We build and run driverless delivery, sweeping and patrol vehicles, and want one common base for their bodies.
We need a four-wheel unmanned skateboard chassis: no cab, electric, driven by wire.

1. Volume is 200 a year. It is a middle-priced product.
2. It carries 1,080 kg, body included. Our bodies have a flat floor and bolt down with eight M12 bolts in two rows 760 mm apart; we can place the bolts along each row to suit.
3. Wheels straight, it is at most 3,650 mm long and 1,500 mm wide. The body's floor lies no higher than 750 mm.
4. Empty mass is at most 750 kg.
5. Rated drive power is 7.5 kW and top speed 40 km/h. Fully laden, it starts on a 20% slope and stays parked there without power.
6. It covers 100 km laden on one charge and recharges from 230 V single phase within 6 hours. Traction voltage stays under 100 V.
7. Turning radius is at most 4.5 m at the outer front tyre.
8. Standing laden, it clears the ground by 100 mm.
9. It uses our stock wheel: 13 x 4.5J, offset 35 mm, four bolts on 100 mm, 60 mm centre, tyre 165/70 R13 C.
10. Buttons on the vehicle and a radio signal must apply the brakes with no software in between. If the brake actuator or its supply fails, it still stops laden from 40 km/h within 20 m.
11. It takes speed and steering targets over CAN and gives the body a camera view on all four sides.
12. It works outdoors from -20 to 40 °C, in rain and road salt.
13. The battery must come out with the body still on.
14. We are a steel fabrication and machine shop. We can't pay for press dies or injection tools at this volume.

The designer's answer:

**What 1.7 tonnes asks for**

I take 620 kg empty, so 1,700 kg laden: 16.7 kN, or 4.2 kN a wheel. Three cases size most pieces.

- Laden start on 20%: 16,680 N x (0.196 + 0.012 rolling) x 0.28 m = 970 N m at the driven wheels.
- Full stop: 5.2 kN of braking force at a front tyre, taken as the upper limit, puts 5.2 x 405/235 = 9 kN on its lower ball joint.
- Bumps: 3 g on the frame.

**Keeping everything under a flat floor**

| Choice | Taken | Rejected, and why |
|---|---|---|
| Battery | Low, between the axles | On top of the rails: 570 + 266 mm of case = 836 mm, over the 750 limit |
| Drive | One geared motor on the rear axle | Two direct wheel motors: 560 N m peak each, six times what one geared motor needs |
| Reduction | Two stages | One stage: 17 x 12.97 = 220 teeth of module 2.5, 550 mm across, in a 560 mm tyre |
| Rear springing | Links and coil-overs | Leaf springs: they would take drive torque in bending, and their wind-up would swing the motor, which hangs 188 mm behind the axle |

Two main rails of 80 x 40 x 3 mm tube run 540 mm apart, with seven cross members. The eight body mounts stand on them at 663 mm, 8 mm above the skin, so the floor never bears on plastic. The rearmost mount overhangs the rear damper by 625 mm: 1,324 N x 0.625 m / 13,470 mm³ = 61 MPa from the payload, or 184 MPa at 3 g, in S355.

**An axle that carries its own motor**

The motor gives 24 N m rated and 90 N m peak. Stages of 19:59 and 17:71 make 12.97:1, so 90 x 12.97 x 0.96 = 1,120 N m reach the wheels, against the 970 needed. A bought bevel differential splits it. The motor's spring-applied brake holds 80 x 12.97 = 1,040 N m; the laden vehicle on 20% pulls with 916.

Two 500 mm trailing links, a 412 mm torque link and a Panhard rod locate the axle. With spherical ends they only push and pull, so plain tapped bar does.

**Corners and springs**

Double wishbones in front keep pivots and dampers below the mounts. All corners share one hub, bearing and housing. The coils are 137 N/mm. The payload adds 2.65 kN a wheel; at a leverage of 1.47 that takes 28 of the front damper's 50 mm of bump. A polyurethane aid touches after 30 mm and stiffens the rest.

**Steering a standing vehicle**

A laden tyre needs about 0.7/3 x √(4,170³/0.3) = 115 N m to turn on the spot. At full lock the levers are about 60 and 124 mm, so both wheels ask 2.8 kN of the rack. The bought electric rack gives 6 kN rated and 8 kN peak, which leaves room for kerbs. Its 65 mm each way turns the outer wheel about 29°.

**Stopping when something has failed**

An electric booster feeds two circuits through a backup unit, which has its own pump and its own lead from the 12 V battery. At 10 MPa a front caliper makes 16.6 kN x 2 x 0.35 x 0.1 m = 1,160 N m. The front pair gives 8.3 kN at the road and the rear pair about 2 more; 5 m/s² laden needs 8.5. The stop buttons and the radio's contacts lie in a two-channel relay that opens the battery contactors and triggers both brake units directly. Three seconds later it cuts the steering and lets the parking brake close.

**A battery that drops out**

Four 19.2 V, 230 Ah modules make 76.8 V and 17.7 kWh, and about 88 V when full. The pack rises between the sills onto two pins and takes eight M10 bolts from below. The service plug comes off first, through a hatch in the right skirt; with it in place the pack would foul the sill.

**Skin without hard tools**

A skirt is 3,116 mm long and would buckle if held at both ends. It is clamped in the middle, and its other tabs slide 9.6 mm either way. Front and rear panels share one forming tool, and so do both skirts.

| Pieces | Material | Process | What it asks of the shape |
|---|---|---|---|
| Frame tubes | S355 | Sawn, drilled, welded | Square cuts, drain holes |
| Tabs, wishbones, towers | S355 | Laser cut, welded | Flat plates |
| Decks, battery case | S235 | Laser cut, bent | Open sections |
| Panels, skirts | ASA | Vacuum formed, trimmed | Draft, round lips |
| Arch liners | ABS | Cut from sheet, bent hot | Two plain bends |
| Knuckles | 42CrMo4 | Sand cast, machined | Drafted, blended lugs |
| Hubs; housings | 42CrMo4; C45 | Turned, seats ground | Round forms, reliefs |
| Gears and their shafts | 16MnCr5 | Turned, hobbed, hardened, ground | Run-out for the hob |
| Half shafts | 42CrMo4 | Turned, hobbed | Necks behind the splines |
| Gear case halves | 6061-T6 | Milled from plate | Seats bored from one side |
| Links; Panhard rod | S355; S235 | Sawn, tapped | Plain bar |
| Springs | Spring steel | Coiled, shot peened | Closed ends |
| Busbars | Copper | Laser cut, bent, tinned | One flat strip |

Motor, inverter, charger, differential, rack, brakes, dampers, bearings, modules, lamps and cameras are bought.

**Leads that move with the axle**

The motor's leads hang from the last cable guide in a half circle, so axle travel only rolls the loop. Front brake hoses are 375 mm long for ends at most 318 mm apart; rear ones are 310 mm for 250. Other leads and pipes are tied along rails and cross members.

**Order of building and service**

Weld the frame, coat it and wax the tubes inside. Fit the rack and front corners, then the built-up rear axle from below and its trailing links. Raise the tested battery and close the belly plate with twelve screws. Most electrics drop in from above; liners, panels, skirts and wheels follow.

**Check against the brief**

1. 200 a year: the processes suit it. Price: not costed; quotes for the bought parts and the shop's hours must still be added up.
2. Mounts: met; eight M12 threads, rows 760 mm apart. Payload: to be tested. The front damper's stop sends 137 x 63 + 9,600 N = 18.2 kN into its tower. With cheeks of 6 mm I estimate 330 of the steel's 355 MPa at the knee, so they are 10 mm thick: 330 x 6/10 = 198 MPa. That is still the frame's tightest spot and needs a load test.
3. Size: met. 3,305 mm over the stop buttons, 1,329 over the side cameras, floor at 663.
4. Mass: 620 kg is an assumption. A tally of the groups comes nearer 680, still under 750; to be weighed.
5. Drive: 7.5 kW, met. Start on 20%: met, but with only (1,120 - 970)/0.28/1,700 = 0.3 m/s² to spare, or 0.2 at 680 kg empty. Parking: met, but 1,040 N m against 916, or 948 at 680 kg empty, is a thin margin against rolling away; the rear calipers must get self-locking electric parking drives, fed from the backup unit's own battery (point 10) so that they close even when the main supply is dead. Their fit behind the pistons, where the hoses now end, is to be checked. 40 km/h is 380 rpm at the wheel; to be tested laden.
6. Range: to be tested; 100 km allows 177 Wh/km, of which rolling takes about 56. Charging: 17.7/4.5 = 3.9 h at full power, met. Voltage: 88 V when full, under 100, met.
7. Turning: 1.9/sin 29° + 0.12 = 4.0 m, met.
8. Clearance: the front pivots stand at 173 mm and sink 41, which leaves about 130; the tyres' squash, some 15, makes it 115; met.
9. Wheel: met; the hub takes four M12 bolts on 100 mm, has a 60 mm pilot and seats the wheel 35 mm outside the tyre's middle.
10. Stop path: hard-wired up to both brake units; that their stop inputs and the radio receiver work without firmware is to be tested; any that doesn't must be exchanged for one that does. Stop on the backup unit: about 14 m, to be tested. Both units hang on one 12 V battery; if that shorts, only the parking brake is left and the 20 m are missed. The backup unit must get a 12 V battery of its own, charged by a small DC-DC charger that lets nothing flow back; its size and place are to be worked out. There is no ABS; the front wheels are set to lock first. Each end panel has two buttons; with the rear pair alone, a person in front would have to rely on the radio.
11. CAN and four cameras: the hardware is met; the controller's software is to be tested.
12. Weather: drained, waxed tubes, sealed units and sliding skirts; to be tested. Charging below 0 °C: missed, since LiFePO4 cells must be warmed for that and the pack has no heater. Heating mats must go on the modules; their power is to be worked out, so that warming and charging fit into 6 hours.
13. Battery out with the body on: met; without its service plug the pack is 1,085 mm wide above its feet and drops between sills 1,100 mm apart, and its bolts are undone from below.
14. No press dies or injection tools: met. The foundry sand casts the two knuckles from reusable resin patterns; investment casting would need a wax die for each. The draft on their lugs is to be worked out with the foundry.

Two more points stay open. The body's floor needs hatches over connector, fuses and brake filler; the buyer has yet to be asked whether the flat floors can take them. The upper seats of the rear springs pass the towers by an estimated 2 mm in full roll, which the first build must confirm; if they touch, the towers' cheeks must be cut back there and their stress at the knee worked out anew.

**Not yet fit to stop and park among people**

The model that follows doesn't yet have the parking drives of point 5, the backup unit's battery and charger of point 10 or the heating mats of point 12, and its knuckles lack the draft on their lugs. The first three points hold up its release.

design.py (build123d, millimetres) builds the pieces and their assembly, and ends with product, the parts list, where each made piece names the folder of its shop programs. Its other words: bodies: what moves as one, the first standing still; joins: how the copies of a body hold; joints: a tree, each at 0 in the pose drawn; stops: copies that meet at the end of a range; loops: pins that close a linkage; couples: gears, screws, belts and cables; rolls: how it runs on the floor; springs: their two ends; cables: drawn only; order: each copy with the way it comes from, and how far; show: about six seconds of the product at work; along: threaded on before the wire is fixed; bends: pressed aside as the other moves; carries: the load of its use; yearly: how many are made in a year; spec: the ratings, loads, sizes and flows of such a product; drives: what moves each axis; tools: tool points with their payload. Part 1 of 5:

FILE: design.py
"""Four-wheel unmanned skateboard chassis. The nose points to -y, the left side to +x; the origin lies on the floor under the front axle."""

import functools
import math

from build123d import *


# ---- Layout
WHEELBASE, OVERHANG, HALF_WIDTH, HEIGHT = 1900, 675, 660, 655
WHEEL_X, AXLE_Z = 550, 280
NOSE, MIDDLE = -OVERHANG, WHEELBASE / 2
SIDES = (1, -1)  # left, right: odd copies are on the left

# ---- Skin
SKIN = 3  # wall after forming
HEM_Z, END_HEM_Z, CREASE_Z, STEP_Z, BAND_Z = 212, 290, 322, 578, 598
TUCK, BAND_IN, CORNER, CORNER_R, BLEND, CREASE_R = 25, 18, 50, 55, 12, 40
SEAM_Y, SEAM_GAP = NOSE + 62, 5  # the panels part at the corners, into which a skirt grows by 4.5 at 35 K
ARCH_R, ARCH_Z, ARCH_TOP, LIP_R, ARCH_BLEND, HEM_BLEND = 315, 335, 641, 9, 80, 20
RETURN, RETURN_DRAFT = 30, 3  # the flange behind each lip is as deep as the tuck, so that one cut trims the skirt
HATCH_Y, HATCH_Z, HATCH_D, HATCH_RIM, HATCH_PLAY = 690, 420, 150, 190, 1.5  # right side
LAMP_X, LAMP_Z, LAMP_D, RING_D, RING_H, RING_SLOPE = 475, 462, 104, 150, 10, 12
PLATE_RECESS, LEDGE, RECESS_SLOPE = (445, 140, 456, 3), (585, 16, 372, 2), 3  # width, height, z, depth
POD_FOOT, POD_TOP, END_POD_Z, SIDE_POD_Z = 134, 85, 625, 634
CAMERA_D, END_CAMERA_Z, SIDE_CAMERA_Z = 18, 592, 611
REFLECTOR, REFLECTOR_Y, REFLECTOR_Z, TAPE_T, TAPE_GIVE = (70, 30), -272, 623, 1.5, 0.3
STOP_X, STOP_D, INLET_X, INLET_D, SERVICE_Z = 345, 22, 275, 40, 432  # stop buttons on both end panels, inlet and key switch on the rear one
LINER_Y, LINER_R, LINER_Z, LINER_IN, LINER_T = 332, 265, 388, 420, 3  # clears the tyre by 15 at full lock and bump
LINER_SCREW_Z, LINER_HOLE, CORNER_FOOT = (255, 295), 7, 280
TAB_W, TAB_PAD, TAB_TOE, TAB_SLOT, END_TAB_X = 30, 45, 15, 13, 330
SKIRT_TAB_W, SKIRT_FOOT_W, SKIRT_TAB_X, SKIRT_LUG_Z = 34, 44, 612, 390
SKIRT_SLOT, SLIDE_PLAY = (28, 9), 0.6  # a tab slides 9.6 either way; the end ones need 5.1 at -20 C and 6.4 at 70 C
BACKING, BACKING_AT = (140, 132), (315, 458)

# ---- Frame
TUBE, TUBE_WALL, RAIL_H, RAIL_WALL, TUBE_R = 40, 2.5, 80, 3, 4
THIN, SHEET, PLATE, LUG = 2, 3, 8, 20
M6_NUT_D, M6_NUT_L, M10_NUT_D, M10_NUT_L = 9, 11, 13, 17  # blind rivet nuts, as set
RAIL_X, RAIL_TOP, SILL_X, SILL_TOP = 270, 570, 570, 235
RAIL_LOW, RAIL_Z, SILL_Z = RAIL_TOP - RAIL_H, RAIL_TOP - RAIL_H / 2, SILL_TOP - TUBE / 2
TAB_REACH = HALF_WIDTH - SKIN - SILL_X
BEAM_Y, LOW_BEAM_Z = NOSE + SKIN + TAB_REACH, 350
POST_Y = LINER_Y + LINER_T + TUBE / 2
STATIONS = (-POST_Y, POST_Y, WHEELBASE - POST_Y, WHEELBASE + POST_Y)
BAY_X, BAY_Y, CRADLE_Y = 210, 190, (POST_Y, 1340)
MOUNT_Y, MOUNT_REACH, MOUNT_W, MOUNT_T, MOUNT_HOLE_X = (0, 850, 1790, 2415), 410, 70, 5, 380
CHEEK_T, CHEEK_LEG, CHEEK_R = 10, 14, 25  # thickness of a mount cheek, width of its leg, and the blend at its knee
MOUNT_TOP = HEIGHT + 8  # the buyer's floor clears the rim of the skin and the bridges by that much
CROSS_Y = (-BAY_Y, BAY_Y, CRADLE_Y[0], MOUNT_Y[1], CRADLE_Y[1], MOUNT_Y[2], STATIONS[3])
BRIDGE_X, BRIDGE_L, BRIDGE_H, BRIDGE_POST_X = -215, 410, 20, (-RAIL_X, -90)
DECK_Y, DECK_L, NOSE_DECK_Y, NOSE_DECK_L, DECK_TOP = (600, 1095, 1565), 380, -388, 330, RAIL_LOW + SHEET
SLOT_X, FOOT_X, FOOT_Y, FOOT_T = 130, 75, 138, 6
GUIDES = [(0, CROSS_Y[k]) for k in (0, 1, 3, 5, 6)] + [(SLOT_X + 15, CROSS_Y[k]) for k in (5, 6)]
BELLY_W, BELLY_DEPTH, BELLY_TROUGH, BELLY_EAR, JACK_D, JACK_H = 1010, 15, (110, 330), (275, 405), 36, 24
BELLY_SCREW_X, BELLY_SCREW_Y = (-360, -80, 80, 360), (-340, 340)  # along the cradle members, and along the sills from the middle of the pack
FRAME_EDGE, FITTING_X, FITTING_PITCH, EARTH_X = SKIRT_TAB_X + 18, 140, 144, -150
OUTRIGGER_Y = (*STATIONS, MIDDLE)
DROP, DROP_X = RAIL_LOW - LOW_BEAM_Z - TUBE / 2, 180
LAMP_SCREW_R, LAMP_TAP, SEAL_T, SEAL_GAP, WASHER_M6 = 38, 16, 2, 1.5, 1.6

# ---- Corners: measured along the axle, outward from the middle of the tyre
UPRIGHT_IN, UPRIGHT_OUT, UPRIGHT_H, UPRIGHT_W, UPRIGHT_R, PILOT_D, HOUSING_PCD = -45, -30, 120, 106, 14, 76, 108
BEARING_AT, BEARING_D, BEARING_BORE, BEARING_W = -27, 72, 40, 37
HUB_FACE, HAT_T, WHEEL_T, WHEEL_PCD, WHEEL_PILOT, HUB_NOSE = 30, 5, 4, 100, 60, 48
DISC_D, DISC_AT, DISC_T, EAR_X, EAR_Y = 230, -1, 12, 55, -72
VENTS, VENT_D, VENT_R, CAP_D = 16, 20, 130, 130
SPLINE, SPLINE_SHIFT = (1, 26), 0.8  # module and teeth of the automotive involute spline JIS D 2001, 28 x 26 x 1; that standard's shift, on a pressure angle of 20 degrees
SPLINE_THIN, SPLINE_WIDE = 0.03, 0.03  # on tooth and space: a sliding fit, centred on the flanks
SHAFT_D, SHAFT_END, SPLINE_L, WASHER_T, HUB_NUT_H = 30, 41, 32, 2, 17
HOSE_D, HOSE_THREAD, UNION_REACH, UNION_TAIL, UNION_END, BANJO_T, BANJO_END, BANJO_BEND = 10, 10, 26, 22, 32, 10, 30, 60  # SAE J1401 brake hoses with M10 x 1 ends
FRONT_UNION, REAR_UNION = (BAY_X + TUBE / 2 + UNION_REACH, -BAY_Y, 440), (RAIL_X, 1960, RAIL_LOW - UNION_REACH)  # on a post, and under the rail

# ---- Front suspension and steering
LOWER_BALL, UPPER_BALL = (488, -14, 170), (464, 0, 405)  # 3.4 degrees of caster, 5.8 of inclination, 44 of scrub radius
BALL_R, BALL_RISE, BALL_PCD, STUD_NECK, STUD_D, STUD_TAPER, STUD_THREAD = 16, 28, 66, 18, 20, 10, 16  # a 1:10 taper stud; 9 kN in a full stop bends it with 320 MPa
LOWER_X, LOWER_Z, UPPER_X, ARM_T, ARM_TIP = 260, 195, 290, 12, 44
DROOP = math.atan2(LOWER_Z - LOWER_BALL[2], LOWER_BALL[0] - LOWER_X)  # unladen; the payload lifts the arms past level
LOWER_L, UPPER_L = (LOWER_BALL[0] - LOWER_X) / math.cos(DROOP), (UPPER_BALL[0] - UPPER_X) / math.cos(DROOP)
UPPER_Z = UPPER_BALL[2] + UPPER_L * math.sin(DROOP)
LOWER_SPAN, UPPER_SPAN, PIVOT_L, PIVOT_D, BUSH_D, BUSH_FLANGE, SLEEVE_D, SLEEVE_BORE = 250, 200, 56, 44, 32, 3, 20, 12.2  # 7 MPa on the bushes in a full stop
PIVOT_SHIM, FORK_SHIM, CAMBER_SLOT, CAMBER_BIAS, WASHER_M12 = 1.5, 0.5, 4, 2, 2.5  # shims are picked to fill each fork; those of the wishbones also set the caster
SLEEVE_L = PIVOT_L + 2 * BUSH_FLANGE
PIVOT_GAP = SLEEVE_L + 2 * PIVOT_SHIM
DAMPER_L, EYE_W, EYE_AT, EYE_RISE, RIB_T = 400, 32, 153, 32, 6
EYE_GAP, TOP_EYE_X, REAR_EYE_X, REAR_EYE_Y = EYE_W + 2 * FORK_SHIM, 335, 395, 1795
FRONT_EYE_X, FRONT_EYE_Z = LOWER_X + EYE_AT * math.cos(DROOP) + EYE_RISE * math.sin(DROOP), LOWER_Z - EYE_AT * math.sin(DROOP) + EYE_RISE * math.cos(DROOP)
TOP_EYE_Z = FRONT_EYE_Z + math.sqrt(DAMPER_L**2 - (FRONT_EYE_X - TOP_EYE_X) ** 2)
REAR_EYE_Z = TOP_EYE_Z - math.sqrt(DAMPER_L**2 - (REAR_EYE_X - TOP_EYE_X) ** 2 - (REAR_EYE_Y - MOUNT_Y[2]) ** 2)
BUMP, REBOUND, SPRING_TOP, SPRING_L, REAR_SPRING_L, SPRING_D = 50, 18, 334, 197, 202, 90
SPRING_WIRE, SPRING_COILS, SPRING_FREE = 14, 6.5, 210  # 137 N/mm: the coils alone carry the payload, on 28 of the bump in front and 21 behind, or 28 if it lies aft
HELPER_L, COUPLER_T = 20, 4  # a helper spring under each coil is closed from 800 N on, and opens in rebound to keep the coil seated
AID_D, AID_L, AID_GAP = 54, 100, 30  # the spring aid stays free when laden, and adds 9.6 kN over the last 20 of the bump; squeezed, it still clears the coil
TIE_IN, TIE_BALL = 253, (445, 120, 304)  # the tie rod swings with the wishbones, so bump doesn't steer
RACK_Y, RACK_Z, RACK_TRAVEL, RACK_END, RACK_PLATE_T = TIE_BALL[1], 325, 65, 185, 10
RACK_LUGS = ((90, -42), (-90, -42), (90, 42))

# ---- Rear axle
STAGE_1, STAGE_2 = (2, 19, 59), (2.5, 17, 71)  # module, pinion, wheel
MOTOR_SPLINE, BACKLASH = (1, 18), 0.15  # JIS D 2001, 20 x 18 x 1; the gears' backlash
MOTOR_RATED, MOTOR_PEAK, EFFICIENCY = 24, 90, 0.96  # N m at the motor, and what the two stages pass on
LAY_Y = STAGE_2[0] * (STAGE_2[1] + STAGE_2[2]) / 2
INPUT_Y = LAY_Y + STAGE_1[0] * (STAGE_1[1] + STAGE_1[2]) / 2
RATIO = STAGE_1[2] / STAGE_1[1] * STAGE_2[2] / STAGE_2[1]
CASE_W, CASE_STEP, CASE_ROOM, SEAT_FLOOR, SEAL_AT, END_PLAY = 74, 58, 46, 62, 64, 0.2
CASE_OUTLINE = ((0, 0, 112), (0, INPUT_Y, 75))  # x, y, radius
CASE_INSIDE = ((0, 0, 95), (0, LAY_Y, 65), (0, INPUT_Y, 30))
CASE_PAD = ((0, 0, 68), (0, INPUT_Y, 74))
CASE_BOLT_R, MOTOR_PCD, MOTOR_SPIGOT, RING_PCD, DIFF_D = 103.5, 125, 95, 112, 90
FINAL_AT, FINAL_W, LAY_WHEEL_AT, LAY_WHEEL_W, KEY_AT, KEY_L = -44, 30, 14, 22, 26, 32
AXLE_D, AXLE_WALL, FLANGE_T, PILOT_H, TUBE_END_D, TUBE_END_L, FLANGE_PILOT = 76, 4, 12, 3, 74, 8, 86
# Two trailing links under the rails and a torque link over the left one hold the axle; they only push and pull.
# Their lines meet 1320 ahead of it and 230 above the road: 90% of anti-squat when empty, and 3% of roll steer.
LOWER_EYES, UPPER_EYES = ((1400, 205), (WHEELBASE, 190)), ((1490, 330), (WHEELBASE, 375))  # y and z, on the frame and on the axle
LINK_D, LINK_THREAD, LINK_TAP, LINK_END_L, LINK_SHORT, HANGER_END, HANGER_RIM = 25, 16, 34, 70, 46, 1580, 34
PANHARD_EYES, PANHARD_D, PANHARD_TAP, ROD_END_W = ((-265, MOUNT_Y[2], 425), (168, MOUNT_Y[2], 395)), 20, 28, 24
PANHARD_GAP, SHELF_TOP, SHELF_W, SHELF_Y, COLLAR_R = ROD_END_W + 2 * FORK_SHIM, 362, 76, (1760, 1910), 48

# ---- Battery and controller
PACK_Y, PACK_L, PACK_W, PACK_FLOOR, PACK_TOP, PACK_LIP, LID_T, LINING_T = 840, 1020, 480, 206, 472, 28, 2, 1
GASKET_T, GASKET_GAP, LID_NUT_HEAD = 2, 1.4, 13  # foam, squeezed 30%: the lid is screwed down on the heads of its rivet nuts
PACK_BOLT_Y, PACK_PIN_D, SILL_LOW = (-210, -70, 70, 210), 10, SILL_TOP - TUBE
MODULE_X, MODULE_PITCH, MODULE_FOOT, POLE_Y, POLE_Z = 400, 190, (60, 207), 160, 448
BAR_W, BAR_T, BUSBAR_T, BUSBAR_HUMP, POLE_WASHER = 30, 10, 3, 15, 2
BAR_TOP = PACK_FLOOR + SHEET + BAR_T
SWITCH_X, SOCKET_X, SOCKET_Z, SOCKET_L, BMS_X, SENSOR_Y, DISCONNECT_Z = -390, (-390, -320, -458), 275, 38, -458, 160, 412
DISCONNECT_WINDOW, DISCONNECT_FLANGE, DISCONNECT_HOLES = (92, 52), (138, 84, 14), (114, 60)
BOX_AT, BOX_L, BOX_W, BOX_H, BOX_WALL, BOX_FLOOR = (148, -350), 176, 126, 40, 12, 9
REBATE_W = 4
BOARD_L, BOARD_W, BOARD_T, BOARD_HOLES, SPACER_H = 140, 84, 1.6, (128, 72), 6
PLUG_X, PLUG_AT, HEADER_Y, HEADER_H = (-40, 0, 40), 21, 28, 11
M12_BARREL, M12_TAIL, M12_NOSE, M12_ELBOW = 16, 10, 16, 28  # M12 connectors, IEC 61076-2
FUSE_AT, AUX_AT, RECEIVER_AT, HORN_X = (0, -385), (-152, -385), (182, -522), -50
AUX_L, AUX_W, AUX_H = 166, 175, 125

RELIEF_R, RELIEF_DEPTH, RELIEF_FLAT, NECK_R = 1, 0.4, 1.5, 1.25  # at the shoulders of shafts

LOW = (Align.CENTER, Align.CENTER, Align.MIN)


# ---- Shapes that several pieces share
def polar(radius, *angles, y=0):
    return [(radius * math.cos(math.radians(a)), y + radius * math.sin(math.radians(a))) for a in angles]


def corners(width, height):
    return [(sx * width / 2, sy * height / 2) for sy in SIDES for sx in SIDES]


def hull(*circles):
    """The outline of a belt round circles (x, y, radius), which are listed anticlockwise."""
    ways = []
    for (ax, ay, ar), (bx, by, br) in zip(circles, circles[1:] + circles[:1]):
        ways.append(math.atan2(by - ay, bx - ax) - math.acos((ar - br) / math.hypot(bx - ax, by - ay)))
    on = lambda circle, a: (circle[0] + circle[2] * math.cos(a), circle[1] + circle[2] * math.sin(a))
    with BuildSketch() as s:
        with BuildLine():
            for k, circle in enumerate(circles):
                sweep = (ways[k] - ways[k - 1]) % math.tau
                if circle[2]:
                    ThreePointArc(on(circle, ways[k - 1]), on(circle, ways[k] - sweep / 2), on(circle, ways[k]))
                Line(on(circle, ways[k]), on(circles[(k + 1) % len(circles)], ways[k]))
        make_face()
    return s.sketch


def in_line(*circles):
    """A belt round circles that lie in a row."""
    return hull(*circles, *circles[-2:0:-1])


def turned(profile, rounds=()):
    """A profile of (radius, z) turned about z. rounds: (point, radius) for corners that are blended."""
    with BuildPart() as p:
        with BuildSketch(Plane.XZ) as s:
            Polygon(*profile, align=None)
            for point, radius in rounds:
                fillet(s.vertices().sort_by_distance(point)[0], radius)
        revolve(axis=Axis.Z)
    return p.part


def shoulders(outside):
    """The inside corners of a profile that runs up z: (radius, z, the way that the thinner part lies)."""
    return [(min(a, b), z, 1 if a > b else -1) for (a, z), (b, level) in zip(outside, outside[1:]) if z == level]


def relieved(outside, corners, necks=()):
    """Profile and blends, with an undercut at these corners; the corners of a neck (diameter, from, to) are only rounded."""
    ways, points, rounds = {(r, z): way for r, z, way in corners}, [], []
    for r, z in outside:
        way = ways.get((r, z))
        if way and not any(2 * r == neck[0] for neck in necks):
            notch = [(r - RELIEF_DEPTH, z), (r - RELIEF_DEPTH, z + way * RELIEF_FLAT), (r, z + way * (RELIEF_FLAT + RELIEF_DEPTH))]
            points, rounds = points + notch[::way], rounds + [(point, RELIEF_R) for point in notch[:2]]
        else:
            points, rounds = points + [(r, z)], rounds + [((r, z), NECK_R)] * bool(way)
    return points, rounds


def ring(bore, outside, width, z=0):
    return turned([(bore / 2, z), (outside / 2, z), (outside / 2, z + width), (bore / 2, z + width)])


def span(x0, x1, y0, y1, z0, z1):
    return Solid.make_box(x1 - x0, y1 - y0, z1 - z0, Plane(origin=(x0, y0, z0)))


def pin(d, start, way, length):
    return Solid.make_cylinder(d / 2, length, Plane(origin=start, z_dir=way))


def plate(outline, thickness, holes=(), z=0):
    """A flat piece from z up. holes: (diameter, places)."""
    with BuildPart() as p:
        with BuildSketch(Plane.XY.offset(z)):
            add(outline)
            for d, places in holes:
                with Locations(*places):
                    Circle(d / 2, mode=Mode.SUBTRACT)
        extrude(amount=thickness)
    return p.part


def mirrored(part):
    with BuildPart() as p:
        add(part)
        mirror(about=Plane.YZ, mode=Mode.REPLACE)
    return p.part


def folded(points, thickness):
    """The section of sheet that is folded square along a middle line, with an inside radius of one thickness."""
    line = [Vector(p) for p in points]
    normals = [Vector(0, 0, thickness / 2).cross((b - a).normalized()) for a, b in zip(line, line[1:])]
    shifts = [normals[0], *(a + b for a, b in zip(normals, normals[1:])), normals[-1]]
    with BuildSketch() as s:
        Polygon(*[p - n for p, n in zip(line, shifts)], *[p + n for p, n in zip(line, shifts)][::-1], align=None)
        for k in range(1, len(line) - 1):
            inside = shifts[k] * math.copysign(1, normals[k - 1].cross(normals[k]).Z)
            fillet(s.vertices().sort_by_distance(line[k] + inside)[0], thickness)
            fillet(s.vertices().sort_by_distance(line[k] - inside)[0], 2 * thickness)
    return s.sketch


def tube_corner(wall):
    return max(TUBE_R, wall + 1)


def box_tube(length, height=TUBE, wall=TUBE_WALL, holes=(), mitres=None):
    """Welded steel tube along x, TUBE wide. holes: (diameter, x, the way its wall faces). mitres: degrees in plan at its start and end."""
    with BuildPart() as p:
        with BuildSketch(Plane.YZ):
            RectangleRounded(TUBE, height, tube_corner(wall))
            RectangleRounded(TUBE - 2 * wall, height - 2 * wall, tube_corner(wall) - wall, mode=Mode.SUBTRACT)
        extrude(amount=length / 2 + (TUBE if mitres else 0), both=True)
        for way, angle in zip((-1, 1), mitres or ()):
            split(bisect_by=Plane(origin=(way * length / 2, 0, 0), z_dir=(-way, way * math.tan(math.radians(angle)), 0)))
        for d, x, way in holes:
            add(pin(d, (x, 0, 0), way, height), mode=Mode.SUBTRACT)
    return p.part


def tooth_half(module, teeth, radius, backlash, shift=0):
    """Half the angle of an involute tooth at a radius, in degrees."""
    pitch, pressure = module * teeth / 2, math.radians(20)
    here, thickness = math.acos(min(1, pitch * math.cos(pressure) / radius)), module * (math.pi / 2 + 2 * shift * math.tan(pressure)) - backlash
    return math.degrees(thickness / (2 * pitch) + math.tan(pressure) - pressure - math.tan(here) + here)


def spline_d(module, teeth):
    """Diameters of a JIS D 2001 spline: the shaft's root and tip, the hub's tip and root. The hob takes the shaft's root half a module under the standard's greatest."""
    reference = module * (teeth + 2 * SPLINE_SHIFT + 0.4)
    return reference - 2.9 * module, reference - 0.2 * module, reference - 2 * module, reference


def tooth_gap(module, teeth):
    """The gap of a gear or spline that follows the tooth on the x axis; it runs out past the tips."""
    pitch, middle = module * teeth / 2, 180 / teeth
    if (module, teeth) in (SPLINE, MOTOR_SPLINE):
        root, tip, form = spline_d(module, teeth)[0] / 2, spline_d(module, teeth)[3] / 2, (SPLINE_THIN, SPLINE_SHIFT)
        foot = root + 0.2 * module
    else:
        root, tip, form = pitch - 1.25 * module, pitch + 1.15 * module, (BACKLASH,)
        foot = max(pitch - 1.05 * module, pitch * math.cos(math.radians(20)))
    first, second = ([polar(r, middle + s * (middle - tooth_half(module, teeth, r, *form)))[0] for r in (foot, (2 * foot + tip) / 3, tip)] for s in SIDES)
    with BuildSketch() as s:
        with BuildLine():
            ThreePointArc(*first)
            Line(first[2], second[2])
            ThreePointArc(*second)
            ThreePointArc(second[0], polar(root, middle)[0], first[0])
        make_face()
    return s.sketch


def spline_hole(module, teeth):
    """Corners of a broached JIS D 2001 hub."""
    tip, root = (d / 2 for d in spline_d(module, teeth)[2:])
    flank = [(r, tooth_half(module, teeth, r, -SPLINE_WIDE, SPLINE_SHIFT)) for r in (tip, (tip + root) / 2, root)]
    tooth = [(r, -half) for r, half in flank] + flank[::-1]
    return [polar(r, 360 * k / teeth + a)[0] for k in range(teeth) for r, a in tooth]


def meshing(angle, teeth, mate):
    """How far a gear further along +y is turned, so that it meshes with one that is turned by angle."""
    return 270 + 180 / mate - (angle - 90) * teeth / mate


def aim(start, toward, across=(1, 0, 0)):
    """The place at start whose z points toward a point, with its x as near to across as can be."""
    z = (Vector(toward) - Vector(start)).normalized()
    return Location(Plane(origin=start, z_dir=z, x_dir=Vector(across) - z * z.dot(Vector(across))))


def facing(start, way):
    """The place at start whose z points that way."""
    return aim(start, Vector(start) + Vector(way), (0, 1, 0) if abs(way[0]) > 0.9 else (1, 0, 0))


UP, DOWN, LEFT, RIGHT, BACK, FRONT = (0, 0, 1), (0, 0, -1), (1, 0, 0), (-1, 0, 0), (0, 1, 0), (0, -1, 0)


# ---- Skin: one body, from which the four formed panels are cut
FRONT_FACE = Plane(origin=(0, NOSE, 0), x_dir=LEFT, z_dir=FRONT)
SIDE_FACE = Plane(origin=(HALF_WIDTH, MIDDLE, 0), x_dir=BACK, z_dir=LEFT)


def mitre(rise, run):
    return math.tan(math.atan2(run, rise) / 2)


def plan(z, inset):
    with BuildSketch(Plane.XY.offset(z)) as s:
        with Locations((0, MIDDLE)):
            Rectangle(2 * (HALF_WIDTH - inset), 2 * (MIDDLE + OVERHANG - inset))
        chamfer(s.vertices(), CORNER - inset * (2 - math.sqrt(2)))
        fillet(s.vertices(), CORNER_R - inset)
    return s.sketch


def frustum(plane, first, second, height):
    with BuildPart() as p:
        for shape, at in ((first, 0), (second, height)):
            with BuildSketch(plane.offset(at)):
                add(shape)
        loft(ruled=True)
    return p.part


def pod(face, top_z, depth):
    """The hood round a camera, which fills the step of the top band."""
    def outline(grow):
        low, top = STEP_Z - 14, top_z + 0.75 * grow - 0.5 * depth
        half = lambda z: POD_FOOT / 2 - (POD_FOOT - POD_TOP) / 2 * (z - STEP_Z) / (top_z - STEP_Z) + grow - 0.5 * depth
        return Face(Wire.make_polygon([(-half(low), low), (half(low), low), (half(top), top), (-half(top), top)]))
    hood = frustum(face.offset(-depth - BAND_IN - 1), outline(BAND_IN + 1), outline(0), BAND_IN + 1)
    with BuildPart() as p:
        add(hood)
        hidden = p.faces().sort_by(SortBy.AREA)[-1].edges() + p.faces().sort_by(Axis.Z)[0].edges()
        fillet([edge for edge in p.edges() if edge not in hidden], BLEND - depth)
    return p.part


def lamp_ring(depth):
    shift = depth * mitre(RING_SLOPE, RING_H)
    foot, crown = (RING_D / 2 - shift, 0), (RING_D / 2 - RING_SLOPE - shift, RING_H)
    return turned([(0, -1), (foot[0] + 8, -1), (foot[0] + 8, 0), foot, crown, (0, RING_H)], [(foot, BLEND + depth), (crown, BLEND - depth)])


def recess(width, height, z, deep, depth):
    grow = depth * mitre(RECESS_SLOPE, 1)
    outline = lambda out: Pos(0, z) * RectangleRounded(width + 2 * out, height + 2 * out, RECESS_SLOPE * (deep + 0.5) + out)
    return frustum(FRONT_FACE.offset(-depth - deep), outline(grow - RECESS_SLOPE * deep), outline(grow + 1), deep + 1 / RECESS_SLOPE)


@functools.cache
def skin_body(depth):
    """All that lies more than depth under the outer face; it runs on past rim and hem, as the forming tools do."""
    past, slope = 40, TUCK / (CREASE_Z - HEM_Z)
    tuck, step = depth * mitre(CREASE_Z - HEM_Z, TUCK), depth * mitre(BAND_Z - STEP_Z, BAND_IN)
    levels = [(HEM_Z - past, TUCK + past * slope + depth * math.hypot(1, slope)), (CREASE_Z + tuck, depth), (STEP_Z - step, depth), (BAND_Z - step, BAND_IN + depth), (HEIGHT + past, BAND_IN + depth)]
    sections = [plan(z, inset) for z, inset in levels]
    pods = [pod(FRONT_FACE, END_POD_Z, depth), pod(SIDE_FACE, SIDE_POD_Z, depth)]
    recesses = [recess(*sizes, depth) for sizes in (PLATE_RECESS, LEDGE)]
    boss = lamp_ring(depth)
    with BuildPart() as p:
        loft(sections, ruled=True)
        for z, radius in ((CREASE_Z + tuck, CREASE_R - depth), (STEP_Z - step, BLEND - depth), (BAND_Z - step, BLEND + depth)):
            fillet(p.edges().filter_by_position(Axis.Z, z - 0.1, z + 0.1), radius)
        add(pods)
        with Locations(FRONT_FACE.offset(-depth)), Locations((LAMP_X, LAMP_Z), (-LAMP_X, LAMP_Z)):
            add(boss)
        add(recesses, mode=Mode.SUBTRACT)
    return p.part


def panel(body, box, face, holes):
    """The skin of a body inside a box, less holes (diameter, across, z) that are square to a face."""
    outer, inner = body(0), body(SKIN)
    with BuildPart() as p:
        add(outer & box)
        add(inner, mode=Mode.SUBTRACT)
        with BuildSketch(face):
            for d, across, z in holes:
                with Locations((across, z)):
                    Circle(d / 2)
        extrude(amount=70, both=True, mode=Mode.SUBTRACT)
    return p.part


END_HOLES = [(d, s * x, LAMP_Z) for d, x in ((LAMP_D + 4, LAMP_X), (STOP_D + 0.6, STOP_X)) for s in SIDES] + [(CAMERA_D + 0.6, 0, END_CAMERA_Z)]
REAR_HOLES = END_HOLES + [(INLET_D + 0.6, s * INLET_X, SERVICE_Z) for s in SIDES]
SIDE_HOLES = [(CAMERA_D + 0.6, 0, SIDE_CAMERA_Z)]
SKIRT_HALF = MIDDLE - SEAM_Y - SEAM_GAP


def make_front_panel():
    return panel(skin_body, span(-700, 700, NOSE - 20, SEAM_Y, END_HEM_Z, HEIGHT), FRONT_FACE, END_HOLES)


def make_rear_panel():
    """From the front panel's tool, with two more holes, for the charge inlet and the key switch"""
    return panel(skin_body, span(-700, 700, NOSE - 20, SEAM_Y, END_HEM_Z, HEIGHT), FRONT_FACE, REAR_HOLES)


def arch(side):
    """A wheel arch, and what lies under the hem where it rises from the arch to an end panel."""
    foot, reach = MIDDLE + ARCH_R, SKIRT_HALF - MIDDLE - ARCH_R
    with BuildSketch() as s:
        with Locations((side * MIDDLE, ARCH_Z)):
            Circle(ARCH_R)
            Rectangle(2 * ARCH_R, ARCH_Z, align=(Align.CENTER, Align.MAX))
        with Locations((side * MIDDLE, ARCH_TOP)):
            Rectangle(2 * ARCH_R, 50, align=(Align.CENTER, Align.MIN), mode=Mode.SUBTRACT)
        Polygon(*[(side * across, z) for across, z in ((foot, 0), (foot + 2 * reach, 0), (foot + 2 * reach, 2 * END_HEM_Z - HEM_Z), (foot, HEM_Z))][::side], align=None)
        fillet(s.vertices().group_by(Axis.Y)[-1], ARCH_BLEND)
        fillet(s.vertices().sort_by_distance((side * foot, HEM_Z))[0], HEM_BLEND)
    return s.sketch


def skirt_body(depth, hatch):
    """Each opening turns inward over a round lip."""
    openings = [arch(side) for side in SIDES] + [Pos(MIDDLE - HATCH_Y, HATCH_Z) * Circle(HATCH_D / 2 + HATCH_PLAY)] * hatch
    hollows = [extrude(-(SIDE_FACE.offset(1) * offset(opening, depth + 1, kind=Kind.INTERSECTION)).face(), 2 * RETURN, taper=RETURN_DRAFT) for opening in openings]
    flank = skin_body(depth) & span(HALF_WIDTH - 2 * RETURN + 6, 700, MIDDLE - SKIRT_HALF - 20, MIDDLE + SKIRT_HALF + 20, 0, 2 * HEIGHT)
    with BuildPart() as p:
        add(flank)
        add(hollows, mode=Mode.SUBTRACT)
        fillet(p.edges(Select.NEW).filter_by_position(Axis.X, HALF_WIDTH - BAND_IN - 2 * SKIN, 700), LIP_R - depth)
    return p.part


def skirt(hatch):
    """One piece from corner to corner. One cut along its back trims all its flanges, and takes the floors out of its openings."""
    box = span(HALF_WIDTH - RETURN, 700, MIDDLE - SKIRT_HALF, MIDDLE + SKIRT_HALF, HEM_Z, HEIGHT)
    return panel(functools.partial(skirt_body, hatch=hatch), box, SIDE_FACE, SIDE_HOLES)


def make_side_skirt():
    return skirt(hatch=False)


def make_hatch_skirt():
    """The right one, with a collar for the hatch before the service disconnect; an insert fills that hollow of the tool for the left one"""
    return skirt(hatch=True)


LINER_OUT, LINER_NARROW, LINER_SHOULDER = HALF_WIDTH - SKIN - 5, HALF_WIDTH - BAND_IN - SKIN - 3, 42
LINER_FLAT = LINER_Y - LINER_R  # half of its crown
LINER_LEGS = [[(LINER_IN, 0), (LINER_IN, foot - LINER_Z), (LINER_OUT - (CREASE_Z - foot) * TUCK / (CREASE_Z - HEM_Z), foot - LINER_Z), (LINER_OUT, 0)] for foot in (CORNER_FOOT, HEM_Z + 4)]
LINER_SCREWS = (LINER_SCREW_Z[1:], LINER_SCREW_Z)  # in the short and the long leg


def make_arch_liner():
    """Front left and rear right. Sheet with two hot bends; it is narrower over its crown, where the top band steps in."""
    low, high = LINER_SHOULDER, 90 - LINER_SHOULDER
    with BuildPart() as p:
        for y, start, sweep, out in ((LINER_FLAT, 0, low, LINER_OUT), (LINER_FLAT, low, high, LINER_NARROW), (-LINER_FLAT, 90, high, LINER_NARROW), (-LINER_FLAT, 90 + high, low, LINER_OUT)):
            with BuildSketch(Plane(Pos(0, y, 0) * Rot(start, 0, 0))), Locations((LINER_IN, LINER_R)):
                Rectangle(out - LINER_IN, LINER_T, align=(Align.MIN, Align.MIN))
            revolve(axis=Axis((0, y, 0), LEFT), revolution_arc=sweep)
        add(span(LINER_IN, LINER_NARROW, -LINER_FLAT, LINER_FLAT, LINER_R, LINER_R + LINER_T))
        for y, leg, screws in zip((-LINER_Y - LINER_T, LINER_Y), LINER_LEGS, LINER_SCREWS):
            with BuildSketch(Plane.XZ.offset(-y - LINER_T)):
                Polygon(*leg, align=None)
                with Locations(*[(SILL_X, z - LINER_Z) for z in screws]):
                    Circle(LINER_HOLE / 2, mode=Mode.SUBTRACT)
            extrude(amount=LINER_T)
    return p.part


def make_mirrored_arch_liner():
    """Front right and rear left."""
    return mirrored(make_arch_liner())


def bonded_tab(width, foot, reach, slot, way):
    """An angle whose pad hangs (-1) or stands (1) at reach from its slot; its foot lies on z = 0."""
    section = folded([(-TAB_TOE, SHEET / 2), (reach - SHEET / 2, SHEET / 2), (reach - SHEET / 2, SHEET / 2 + way * (TAB_PAD - SHEET / 2))], SHEET)
    with BuildPart() as p:
        with BuildSketch(Plane.XZ):
            add(section)
        extrude(amount=width / 2, both=True)
        Box(2 * TAB_TOE, foot, SHEET, align=LOW)
        extrude(slot, SHEET, dir=UP, mode=Mode.SUBTRACT)
    return p.part


def make_skin_tab():
    """Bonded to the inside of an end panel by its pad and screwed to the frame; the slot sets the panel's gaps"""
    return bonded_tab(TAB_W, TAB_W, TAB_REACH, SlotOverall(TAB_SLOT, 6.6), -1)


def make_skirt_tab():
    """Screwed on from below, centred on its bush by a gauge; the skirt is then bonded to all tabs in place, so the frame's scatter costs no travel. The middle one is clamped"""
    return bonded_tab(SKIRT_TAB_W, SKIRT_FOOT_W, HALF_WIDTH - SKIN - SKIRT_TAB_X, SlotOverall(*SKIRT_SLOT, rotation=90), 1)


def make_skirt_lug():
    """Welded to the face of a post; the screw of a lower skirt tab is its origin"""
    inner, outer = SILL_X - TUBE / 2 + TUBE_R - SKIRT_TAB_X, FRAME_EDGE - SKIRT_TAB_X
    return plate(Pos((inner + outer) / 2, 0) * Rectangle(outer - inner, SKIRT_FOOT_W), RIB_T, [(6, [(0, 0)])], -RIB_T)


def make_backing_plate():
    """Bonded inside an end panel, between two tabs: it takes a blow on the stop button and, at the rear, the pull of the charging plug or key. In front its larger hole stays empty"""
    return plate(Pos(*BACKING_AT) * RectangleRounded(*BACKING, 8), THIN, [(STOP_D + 0.6, [(STOP_X, LAMP_Z)]), (INLET_D + 0.6, [(INLET_X, SERVICE_Z)])], -THIN / 2)


# Each tube drains at its lowest point, and is waxed inside through that hole after coating.
VENT, FOOT_DRAIN = 6, 8
MAIN_RAIL_L, BEAM_L, CROSS_L = WHEELBASE - 2 * BEAM_Y - TUBE, 2 * FRAME_EDGE, 2 * RAIL_X - TUBE
POST_TOP = RAIL_TOP - TUBE
OUTRIGGER_L, SKIRT_POST_L, POST_L = FRAME_EDGE - RAIL_X - TUBE / 2, POST_TOP - SILL_TOP, RAIL_LOW - SILL_TOP
SILL_L, CRADLE_L = WHEELBASE - 2 * POST_Y + TUBE, 2 * SILL_X - TUBE
LOWER_LONGERON_L, UPPER_LONGERON_L, NOSE_TUBE_L = POST_Y + BAY_Y - TUBE, 2 * BAY_Y - TUBE, 2 * BAY_X + TUBE
BRIDGE_POST_L, CORNER_POST_L = HEIGHT - BRIDGE_H - RAIL_TOP, POST_TOP - CORNER_FOOT
FITTING_FEET = [(s * FITTING_PITCH / 2, 0) for s in SIDES]


def drains(*places):
    return [(VENT, x, DOWN) for x in places]


def foot_drain(length):
    return (VENT, FOOT_DRAIN - length / 2, FRONT)


def make_main_rail():
    return box_tube(MAIN_RAIL_L, RAIL_H, RAIL_WALL, drains(-MAIN_RAIL_L / 2 + 30, 0, MAIN_RAIL_L / 2 - 30))


def make_end_beam():
    return box_tube(BEAM_L, RAIL_H, RAIL_WALL, [(M6_NUT_D, s * x, way) for s in SIDES for x, way in ((SKIRT_TAB_X, DOWN), (END_TAB_X, UP))] + drains(0))


def make_cross_member():
    """On their rear faces, the second carries the stop relay and the sixth the brake valve. The third is turned round, and carries the backup brake unit."""
    return box_tube(CROSS_L, RAIL_H, RAIL_WALL, [(M6_NUT_D, FITTING_X + x, BACK) for x, _ in FITTING_FEET] + drains(0))


def make_outrigger():
    return box_tube(OUTRIGGER_L, holes=[(M6_NUT_D, OUTRIGGER_L / 2 - FRAME_EDGE + SKIRT_TAB_X, DOWN), *drains(0)])


def post(length, liner_screws, *more):
    """Hangs from an outrigger, with the liner on one face and a skirt lug on the other."""
    middle = POST_TOP - length / 2
    return box_tube(length, holes=[*((M6_NUT_D, z - middle, FRONT) for z in liner_screws), *more])


def make_skirt_post():
    return post(SKIRT_POST_L, LINER_SCREWS[1], (*foot_drain(SKIRT_POST_L)[:2], BACK))


def make_corner_post():
    return post(CORNER_POST_L, LINER_SCREWS[0])


def make_sill():
    return box_tube(SILL_L, holes=[(M10_NUT_D, PACK_Y + y - MIDDLE, DOWN) for y in PACK_BOLT_Y] + [(M6_NUT_D, PACK_Y + y - MIDDLE, DOWN) for y in BELLY_SCREW_Y] + drains(-SILL_L / 2 + 80, SILL_L / 2 - 80))


def make_cradle_member():
    return box_tube(CRADLE_L, holes=[(M6_NUT_D, x, DOWN) for x in BELLY_SCREW_X] + drains(-CRADLE_L / 2 + 25, CRADLE_L / 2 - 25))


def make_frame_post():
    return box_tube(POST_L, holes=[foot_drain(POST_L)])


def make_lower_longeron():
    return box_tube(LOWER_LONGERON_L, holes=drains(0))


def make_upper_longeron():
    return box_tube(UPPER_LONGERON_L, holes=drains(0))


def make_nose_tube():
    return box_tube(NOSE_TUBE_L, holes=drains(0))


def make_low_beam():
    """The inner face of the front one carries the horn."""
    return box_tube(CRADLE_L, holes=[*((M6_NUT_D, s * END_TAB_X, DOWN) for s in SIDES), (M6_NUT_D, HORN_X, BACK), *drains(0)])


def make_drop_post():
    return box_tube(DROP, holes=[foot_drain(DROP)])


def cap(height, wall):
    """Welded flush into the mouth of a tube."""
    return plate(RectangleRounded(TUBE - 2 * wall - 0.2, height - 2 * wall - 0.2, TUBE_R - wall), SHEET, z=-SHEET)


def make_tube_cap():
    return cap(TUBE, TUBE_WALL)


def make_beam_cap():
    return cap(RAIL_H, RAIL_WALL)


def make_bridge():
    return box_tube(BRIDGE_L, BRIDGE_H)


def make_bridge_post():
    return box_tube(BRIDGE_POST_L, holes=[foot_drain(BRIDGE_POST_L)])


def make_jack_pad():
    with BuildPart() as p:
        Cylinder(JACK_D / 2, JACK_H, align=LOW)
    return p.part


def make_mount_cheek():
    """Two stand on the rail under each mount plate; at the axles they are also the damper's tower. The leg is welded down the whole wall of the rail. x runs outward, y up."""
    inner, outer, top, toe = RAIL_X - TUBE / 2, RAIL_X + TUBE / 2, MOUNT_TOP - MOUNT_T, RAIL_LOW + TUBE_R
    knee = (outer + CHEEK_LEG + 2, RAIL_TOP - 20)
    with BuildSketch() as outline:
        Polygon((inner, RAIL_TOP), (outer, RAIL_TOP), (outer, toe), (outer + CHEEK_LEG, toe), knee, (TOP_EYE_X + 18, RAIL_TOP + 8), (MOUNT_REACH - 5, top - 20), (MOUNT_REACH - 5, top), (inner, top), align=None)
        fillet(outline.vertices().sort_by_distance(knee)[0], CHEEK_R)
    return plate(outline.sketch, CHEEK_T, [(12.4, [(TOP_EYE_X, TOP_EYE_Z)])], -CHEEK_T / 2)


def make_mount_plate():
    """Carries the buyer's body on an M12 weld nut."""
    inner = RAIL_X - TUBE / 2 - 5
    return plate(Pos((inner + MOUNT_REACH) / 2, 0) * RectangleRounded(MOUNT_REACH - inner, MOUNT_W + 2 * CHEEK_T + 8, 5), MOUNT_T, [(13.5, [(MOUNT_HOLE_X, 0)])])


TAB_R, TAB_FINGER = 20, 12


def tab(reach, first, last):
    """An eye for an M12 bolt, reach from the face of a tube, on a foot that runs from first to last."""
    return plate(hull((0, 0, TAB_R), (-reach, last, 0), (-reach, first, 0)), RIB_T, [(12.4, [(0, 0)])], -RIB_T / 2)


def wrapping_tab(reach, rise, hole):
    """Welded round three faces of a longeron whose middle lies reach inward and rise above the eye."""
    half, start, end = TUBE / 2 + TAB_FINGER, TUBE / 2 + 6 - reach, TUBE_R - TUBE / 2 - reach
    outline = hull((0, 0, TAB_R), (start, rise + half, 0), (end, rise + half, 0), (end, rise - half, 0), *[(start, -half, 0)] * (rise == 0))
    return plate(outline - Pos(-reach, rise) * Rectangle(TUBE, TUBE) - hole, PLATE, z=-PLATE / 2)


def make_lower_tab():
    """Drilled in line after welding."""
    return wrapping_tab(LOWER_X - BAY_X, SILL_Z - LOWER_Z, Circle(SLEEVE_BORE / 2))


def make_upper_tab():
    """Its slot sets the camber by a degree either way from half a degree positive; at the inner end, arm and knuckle still clear the spring in rebound."""
    return wrapping_tab(UPPER_X - BAY_X, 0, Pos(CAMBER_BIAS, 0) * SlotOverall(12.4 + 2 * CAMBER_SLOT, 12.4))


def make_panhard_ear():
    """A gusset under rail and cross member."""
    return tab(RAIL_LOW - PANHARD_EYES[0][2], -20, 150)


def make_panhard_tab():
    return tab(PANHARD_EYES[1][2] - SHELF_TOP, 4 - SHELF_W / 2, SHELF_W / 2 - 4)


def make_link_hanger():
    """Two fill the corner between a post and its rail, and hold the links' eyes between them. x runs aft, y up. On the right, the upper hole only takes the pin of the welding jig."""
    post, eyes = CRADLE_Y[1] + TUBE / 2, [LOWER_EYES[0], UPPER_EYES[0]]
    outline = hull((post, RAIL_LOW, 0), (post, SILL_LOW + TUBE_R, 0), *[(*eye, TAB_R) for eye in eyes], (HANGER_END, RAIL_LOW, 0))
    window = hull((post + HANGER_RIM + 15, RAIL_LOW - HANGER_RIM - 15, 15), (post + HANGER_RIM + 15, eyes[1][1] - 25, 15), (eyes[1][0] + 10, RAIL_LOW - HANGER_RIM - 15, 15))
    return plate(outline - window, RIB_T, [(12.4, eyes)], -RIB_T / 2)


def make_hose_bracket():
    """Stands square on a tube, and holds the union of a brake pipe and its hose."""
    return plate(hull((0, 0, 12), (-UNION_REACH, 15, 0), (-UNION_REACH, -15, 0)), SHEET, [(HOSE_THREAD + 0.5, [(0, 0)])], -SHEET)


def make_rack_plate():
    return plate(Rectangle(2 * BAY_X - TUBE, 116), RACK_PLATE_T, [(10, RACK_LUGS), (50, [(0, 0)])])


def stud_seat(ball, way):
    """The taper of a ball stud, through a lug that lies that way from the ball."""
    return Solid.make_cone(STUD_D / 2, (STUD_D - LUG / STUD_TAPER) / 2, LUG, Plane(origin=ball, z_dir=way).offset(BALL_RISE))


LAMP_SCREWS = polar(LAMP_SCREW_R, 25, 155, 270)


def make_lamp_plate():
    low, high = LOW_BEAM_Z - LAMP_Z, RAIL_Z - LAMP_Z
    return plate(Pos(0, (low + high) / 2) * RectangleRounded(110, high - low, 8), SHEET, [(5.5, LAMP_SCREWS), (30, [(0, 0)])])


def deck(length, holes):
    half = (CROSS_L - SHEET) / 2
    section = folded([(-half, 40), (-half, SHEET / 2), (half, SHEET / 2), (half, 40)], SHEET)
    with BuildPart() as p:
        with BuildSketch(Plane.XZ):
            add(section)
        extrude(amount=length / 2, both=True)
        for d, places in holes:
            with Locations(*places):
                Hole(d / 2)
    return p.part


FEET = corners(2 * FOOT_X, 2 * FOOT_Y)
BOX_FEET = corners(BOX_L - BOX_WALL, 60)
FUSE_FEET, STRAP_FEET, RECEIVER_FEET = [(47, 0), (-47, 0)], [(0, AUX_W / 2 + 24), (0, -AUX_W / 2 - 24)], [(42, 0), (-42, 0)]


def moved(points, x, y):
    return [(px + x, py + y) for px, py in points]


def make_deck():
    """Two places for power units, each with an air hole under it."""
    return deck(DECK_L, [(M6_NUT_D, [p for s in SIDES for p in moved(FEET, s * SLOT_X, 0)]), (110, [(s * SLOT_X, 0) for s in SIDES])])


def make_nose_deck():
    here = lambda points, at: moved(points, at[0], at[1] - NOSE_DECK_Y)
    return deck(NOSE_DECK_L, [(M6_NUT_D, here(FUSE_FEET, FUSE_AT) + here(STRAP_FEET, AUX_AT) + here(RECEIVER_FEET, RECEIVER_AT)), (4.5, here(BOX_FEET, BOX_AT))])


def hat(width, height, foot, thickness, length, holes=(), d=6.6):
    half, top = (width + thickness) / 2, height + thickness / 2
    section = folded([(-half - foot, thickness / 2), (-half, thickness / 2), (-half, top), (half, top), (half, thickness / 2), (half + foot, thickness / 2)], thickness)
    with BuildPart() as p:
        with BuildSketch(Plane.YZ):
            add(section)
        extrude(amount=length / 2, both=True)
        for place in holes:
            with Locations(place):
                Hole(d / 2)
    return p.part


def make_cable_guide():
    """The harness is tied to it where it crosses a member."""
    return hat(100, 46, 16, THIN, 20)


BELLY_SCREWS = [(x, y) for y in CRADLE_Y for x in BELLY_SCREW_X] + [(s * SILL_X, PACK_Y + y) for s in SIDES for y in BELLY_SCREW_Y]


def make_belly_plate():
    """Two folded troughs carry it from one cradle member to the other, 11 under the pack, and drain at their ends; its first mode lies near 50 Hz. Ears reach the sills before and behind the pack's feet."""
    crest, trough, edge = -LID_T / 2, LID_T / 2 - BELLY_DEPTH, BELLY_W / 2
    wave = [(BELLY_TROUGH[0], crest), (BELLY_TROUGH[0], trough), (BELLY_TROUGH[1], trough), (BELLY_TROUGH[1], crest), (edge, crest)]
    section = folded([(-x, z) for x, z in wave[::-1]] + wave, LID_T)
    with BuildPart() as p:
        with BuildSketch(Plane.XZ.offset(-sum(CRADLE_Y) / 2)):
            add(section)
        extrude(amount=(CRADLE_Y[1] - CRADLE_Y[0]) / 2 + 15, both=True)
        with BuildSketch(), Locations(*moved(corners(2 * edge, sum(BELLY_EAR)), 0, PACK_Y)):
            RectangleRounded(2 * (SILL_X + 16 - edge), BELLY_EAR[1] - BELLY_EAR[0], 10)
        extrude(amount=-LID_T)
        with Locations(*BELLY_SCREWS):
            Hole(4)
    return p.part


# ---- Corner: hub, brake and wheel, each along z, which points out of the vehicle
HOUSING_BOLTS, WHEEL_BOLTS, EARS = polar(HOUSING_PCD / 2, 45, 135, 225, 315), polar(WHEEL_PCD / 2, 0, 90, 180, 270), [(s * EAR_X, EAR_Y) for s in SIDES]
BEARING_END, WHEEL_FACE = BEARING_AT + BEARING_W, HUB_FACE + HAT_T
HOUSING_END, HOUSING_FLANGE, CLIP_72, CLIP_30 = BEARING_END + 7, UPRIGHT_OUT + 14, (75, 2.65), (31.4, 1.3)  # DIN 472 grooves

HOUSING_OUTSIDE = [(37.3, -36), (37.95, -35.4), (37.95, UPRIGHT_OUT), (64, UPRIGHT_OUT), (64, HOUSING_FLANGE - 1), (63, HOUSING_FLANGE), (42, HOUSING_FLANGE), (42, HOUSING_END - 1), (41, HOUSING_END)]
HOUSING_SEAT, HUB_SEAT = (BEARING_D - 0.05) / 2, (BEARING_BORE + 0.03) / 2  # ground, R6 and p5 for the wheel bearing
HOUSING_RELIEF = (BEARING_D + 0.6, 2)  # diameter, width
HOUSING_BORE = [(BEARING_D / 2 + 0.8, HOUSING_END), (HOUSING_SEAT, HOUSING_END - 0.8), (HOUSING_SEAT, BEARING_AT), (31, BEARING_AT), (31, -36)]
HUB_TAIL, HUB_FLANGE, HUB_SPLINE = BEARING_AT - HUB_NUT_H - 3, HUB_FACE - 12, SHAFT_END - SPLINE_L
HUB_RELIEF, HUB_SHOULDER = (37.6, BEARING_AT - 2, 3), (HUB_SEAT, BEARING_END, -1)  # the thread's: diameter, from, width
HUB_OUTSIDE = [(18.8, HUB_TAIL), (BEARING_BORE / 2, HUB_TAIL + 1.2), (BEARING_BORE / 2, HUB_RELIEF[1]), (HUB_SEAT, sum(HUB_RELIEF[1:])), (HUB_SEAT, BEARING_END), (25, BEARING_END), (25, HUB_FLANGE), (63, HUB_FLANGE), (63, HUB_FACE), (WHEEL_PILOT / 2, HUB_FACE), (WHEEL_PILOT / 2, HUB_NOSE - 1), (WHEEL_PILOT / 2 - 1, HUB_NOSE)]
HUB_ROOT, HUB_ROOT_R = HUB_OUTSIDE[6], 5  # the blend behind the flange, which the wheel bends once a turn
HUB_BORE = [(15.5, HUB_NOSE), (15, HUB_NOSE - 0.5), (15, SHAFT_END), (12.8, SHAFT_END), (12.8, HUB_SPLINE), (SHAFT_D / 2 + 0.5, HUB_SPLINE), (SHAFT_D / 2 + 0.5, HUB_TAIL)]


def make_bearing_housing():
    """The same at all four corners"""
    body, grooves = turned(HOUSING_OUTSIDE + HOUSING_BORE), [ring(60, *CLIP_72, BEARING_END), ring(60, *HOUSING_RELIEF, BEARING_AT)]
    with BuildPart() as p:
        add(body)
        add(grooves, mode=Mode.SUBTRACT)
        with Locations(*HOUSING_BOLTS):
            Hole(5)
    return p.part


def make_hub():
    """Full-floating; its nut is M40 x 1.5, its face takes a 4 x 100 wheel on M12 x 1.5 bolts. At the front the spline stays empty"""
    profile, rounds = relieved(HUB_OUTSIDE + HUB_BORE, [HUB_SHOULDER])
    body = turned(profile, [*rounds, (HUB_ROOT, HUB_ROOT_R)])
    grooves = [ring(20, *CLIP_30, SHAFT_END + WASHER_T), ring(HUB_RELIEF[0], 42, HUB_RELIEF[2], HUB_RELIEF[1])]
    with BuildPart() as p:
        add(body)
        add(grooves, mode=Mode.SUBTRACT)
        with BuildSketch(Plane.XY.offset(HUB_SPLINE)):
            Polygon(*spline_hole(*SPLINE), align=None)
        extrude(amount=SPLINE_L, mode=Mode.SUBTRACT)
        with Locations(*WHEEL_BOLTS):
            Hole(6)
    return p.part


def upright():
    """The outline of knuckle and axle flange: a seat for the bearing housing and two ears for the caliper."""
    ears = [hull((side * EAR_X, EAR_Y, 13), (side * 38, -30, 21)) for side in SIDES]
    with BuildSketch() as s:
        RectangleRounded(UPRIGHT_H, UPRIGHT_W, UPRIGHT_R)
        add(ears)
    return s.sketch


UPRIGHT_HOLES, CAST_R, LUG_R, ARM_EYE_R, ARM_ROOT = [(11, HOUSING_BOLTS + EARS)], 3, 22, 20, (44, 78)
# The balls as the left knuckle sees them, x down, each with the way of its stud.
KNUCKLE_BALLS = [((AXLE_Z - z, y, x - WHEEL_X), way) for (x, y, z), way in ((LOWER_BALL, RIGHT), (UPPER_BALL, LEFT), (TIE_BALL, LEFT))]
LUG_X = [ball[0] + way[0] * (BALL_RISE + LUG / 2) for ball, way in KNUCKLE_BALLS]  # middles of the lower lug, the upper lug and the steering arm
ARM_EYE = KNUCKLE_BALLS[2][0][1:]


def knuckle_outline():
    """The upright, drawn out to both lugs and to the root of the steering arm."""
    x, y, half, low_y = UPRIGHT_H / 2 - UPRIGHT_R, UPRIGHT_W / 2 - UPRIGHT_R, LUG_R + 6, LOWER_BALL[1]
    low, high, lobe = LUG_X[0] + LUG / 2, LUG_X[1] - LUG / 2, LUG / 2 + 8
    shapes = [
        upright(), hull((low, low_y + half, 0), (x, y, UPRIGHT_R), (-x, y, UPRIGHT_R), (high, half, 0), (high, -half, 0), (-x, -y, UPRIGHT_R), (x, -y, UPRIGHT_R), (low, low_y - half, 0)),
        hull((x, y, UPRIGHT_R), (LUG_X[2] + lobe, ARM_ROOT[1], 0), (LUG_X[2] - lobe, ARM_ROOT[1], 0), (-x, y, UPRIGHT_R))]
    with BuildSketch() as s:
        add(shapes)
    return s.sketch


def knuckle_casting():
    outline = knuckle_outline()
    arm = hull((ARM_ROOT[0], UPRIGHT_IN, 0), (*ARM_EYE, ARM_EYE_R), (ARM_ROOT[1], UPRIGHT_OUT - 2, 0), (ARM_ROOT[0], UPRIGHT_OUT - 2, 0))
    with BuildPart() as p:
        with BuildSketch(Plane.XY.offset(UPRIGHT_IN)):
            add(outline)
        extrude(amount=UPRIGHT_OUT - UPRIGHT_IN)
        for x, ((_, y, z), _) in zip(LUG_X[:2], KNUCKLE_BALLS):
            with BuildSketch(Plane.YZ.offset(x)):
                with Locations((y, z)):
                    Circle(LUG_R)
                    Rectangle(2 * LUG_R, UPRIGHT_IN - z + 10, align=(Align.CENTER, Align.MIN))
            extrude(amount=LUG / 2, both=True)
        with BuildSketch(Plane.YZ.offset(LUG_X[2])):
            add(arm)
        extrude(amount=LUG / 2, both=True)
        inner_face = p.edges().filter_by_position(Axis.Z, UPRIGHT_IN - 0.1, UPRIGHT_IN + 0.1).filter_by(GeomType.LINE)
        fillet(inner_face.filter_by(lambda edge: outline.faces()[0].outer_wire().distance_to((edge.center().X, edge.center().Y, 0)) > 1), CAST_R)
        side = p.edges().filter_by_position(Axis.Y, ARM_ROOT[1] - 0.01, ARM_ROOT[1] + 0.01).filter_by(Axis.Z)
        fillet(side.filter_by(lambda edge: abs(edge.center().X - LUG_X[2]) < LUG / 2 + 0.1), CAST_R)
    return p.part


def make_knuckle():
    """The left one; the foundry quenches and tempers it."""
    casting = knuckle_casting()
    with BuildPart() as p:
        add(casting)
        add(pin(PILOT_D, (0, 0, UPRIGHT_IN - 20), UP, 40), mode=Mode.SUBTRACT)
        with Locations(*HOUSING_BOLTS, *EARS):
            Hole(5.5)
        add([stud_seat(*ball) for ball in KNUCKLE_BALLS], mode=Mode.SUBTRACT)
    return p.part


def make_mirrored_knuckle():
    return mirrored(make_knuckle())


# ---- Wishbones: the pivot is the y axis
BALL_SCREWS, SOCKET_R, SOCKET_BODY = polar(BALL_PCD / 2, 0, 120, 240), BALL_R + 5, BALL_R + 7


def ball_seat(x, y=0):
    return [(2 * SOCKET_BODY + 1, [(x, y)]), (8, moved(BALL_SCREWS, x, y))]


def make_lower_arm():
    """Two legs, waisted to clear the tyre at full lock. The right one is the same plate, turned over."""
    root, waist, tip = PIVOT_D / 2, (EYE_AT, 0, 50), (LOWER_L, LOWER_BALL[1], ARM_TIP)
    shapes = [hull((root, (s * LOWER_SPAN - PIVOT_L) / 2, 0), waist, (root, (s * LOWER_SPAN + PIVOT_L) / 2, 0)) for s in SIDES] + [hull(waist, tip)]
    with BuildSketch() as outline:
        add(shapes)
        fillet(outline.vertices().filter_by_position(Axis.Y, -0.1, 0.1), 25)
    return plate(outline.sketch, ARM_T, ball_seat(*tip[:2]), -ARM_T / 2)


def make_upper_arm():
    """The spring passes between its legs."""
    root, outer, inner, spring = PIVOT_D / 2, (UPPER_SPAN + PIVOT_L) / 2, (UPPER_SPAN - PIVOT_L) / 2, (UPPER_L - 85, 0, 56)
    outline = hull((root, -outer, 0), (UPPER_L, 0, ARM_TIP), (root, outer, 0)) - hull((root, -inner, 0), spring, (root, inner, 0))
    return plate(outline, ARM_T, ball_seat(UPPER_L), -ARM_T / 2)


def make_arm_rib():
    foot = ARM_T / 2 - EYE_RISE
    return plate(hull((0, 0, 16), (-52, foot + 6, 0), (-52, foot, 0), (30, foot, 0)), RIB_T, [(12.4, [(0, 0)])], -RIB_T / 2)


def make_pivot_tube():
    return ring(BUSH_D, PIVOT_D, PIVOT_L, -PIVOT_L / 2)


def make_pivot_sleeve():
    """It bears 70 kN of its bolt's clamp."""
    return ring(SLEEVE_BORE, SLEEVE_D, SLEEVE_L, -SLEEVE_L / 2)


def make_coil_spring():
    return ring(SPRING_D - 2 * SPRING_WIRE, SPRING_D, SPRING_L)


def make_rear_spring():
    """Its seat is set lower, for the lighter end."""
    return ring(SPRING_D - 2 * SPRING_WIRE, SPRING_D, REAR_SPRING_L)


# ---- Reducer: each piece along z, the motor's side up; +y leads from the axle to the motor
CASE_BOLTS = polar(CASE_BOLT_R, 0, 180, 225, 270, 315) + [(s * 81, 100) for s in SIDES]
MOTOR_BOLTS, DOWELS = polar(MOTOR_PCD / 2, 0, 60, 120, 180, y=INPUT_Y), polar(CASE_BOLT_R, 247.5) + [(74, 140)]
FLANGE_BOLTS = polar(HOUSING_PCD / 2, *(22.5 + 45 * k for k in range(8)))  # their clamp holds 1900 N m; the left ones pass 1300 to the torque link
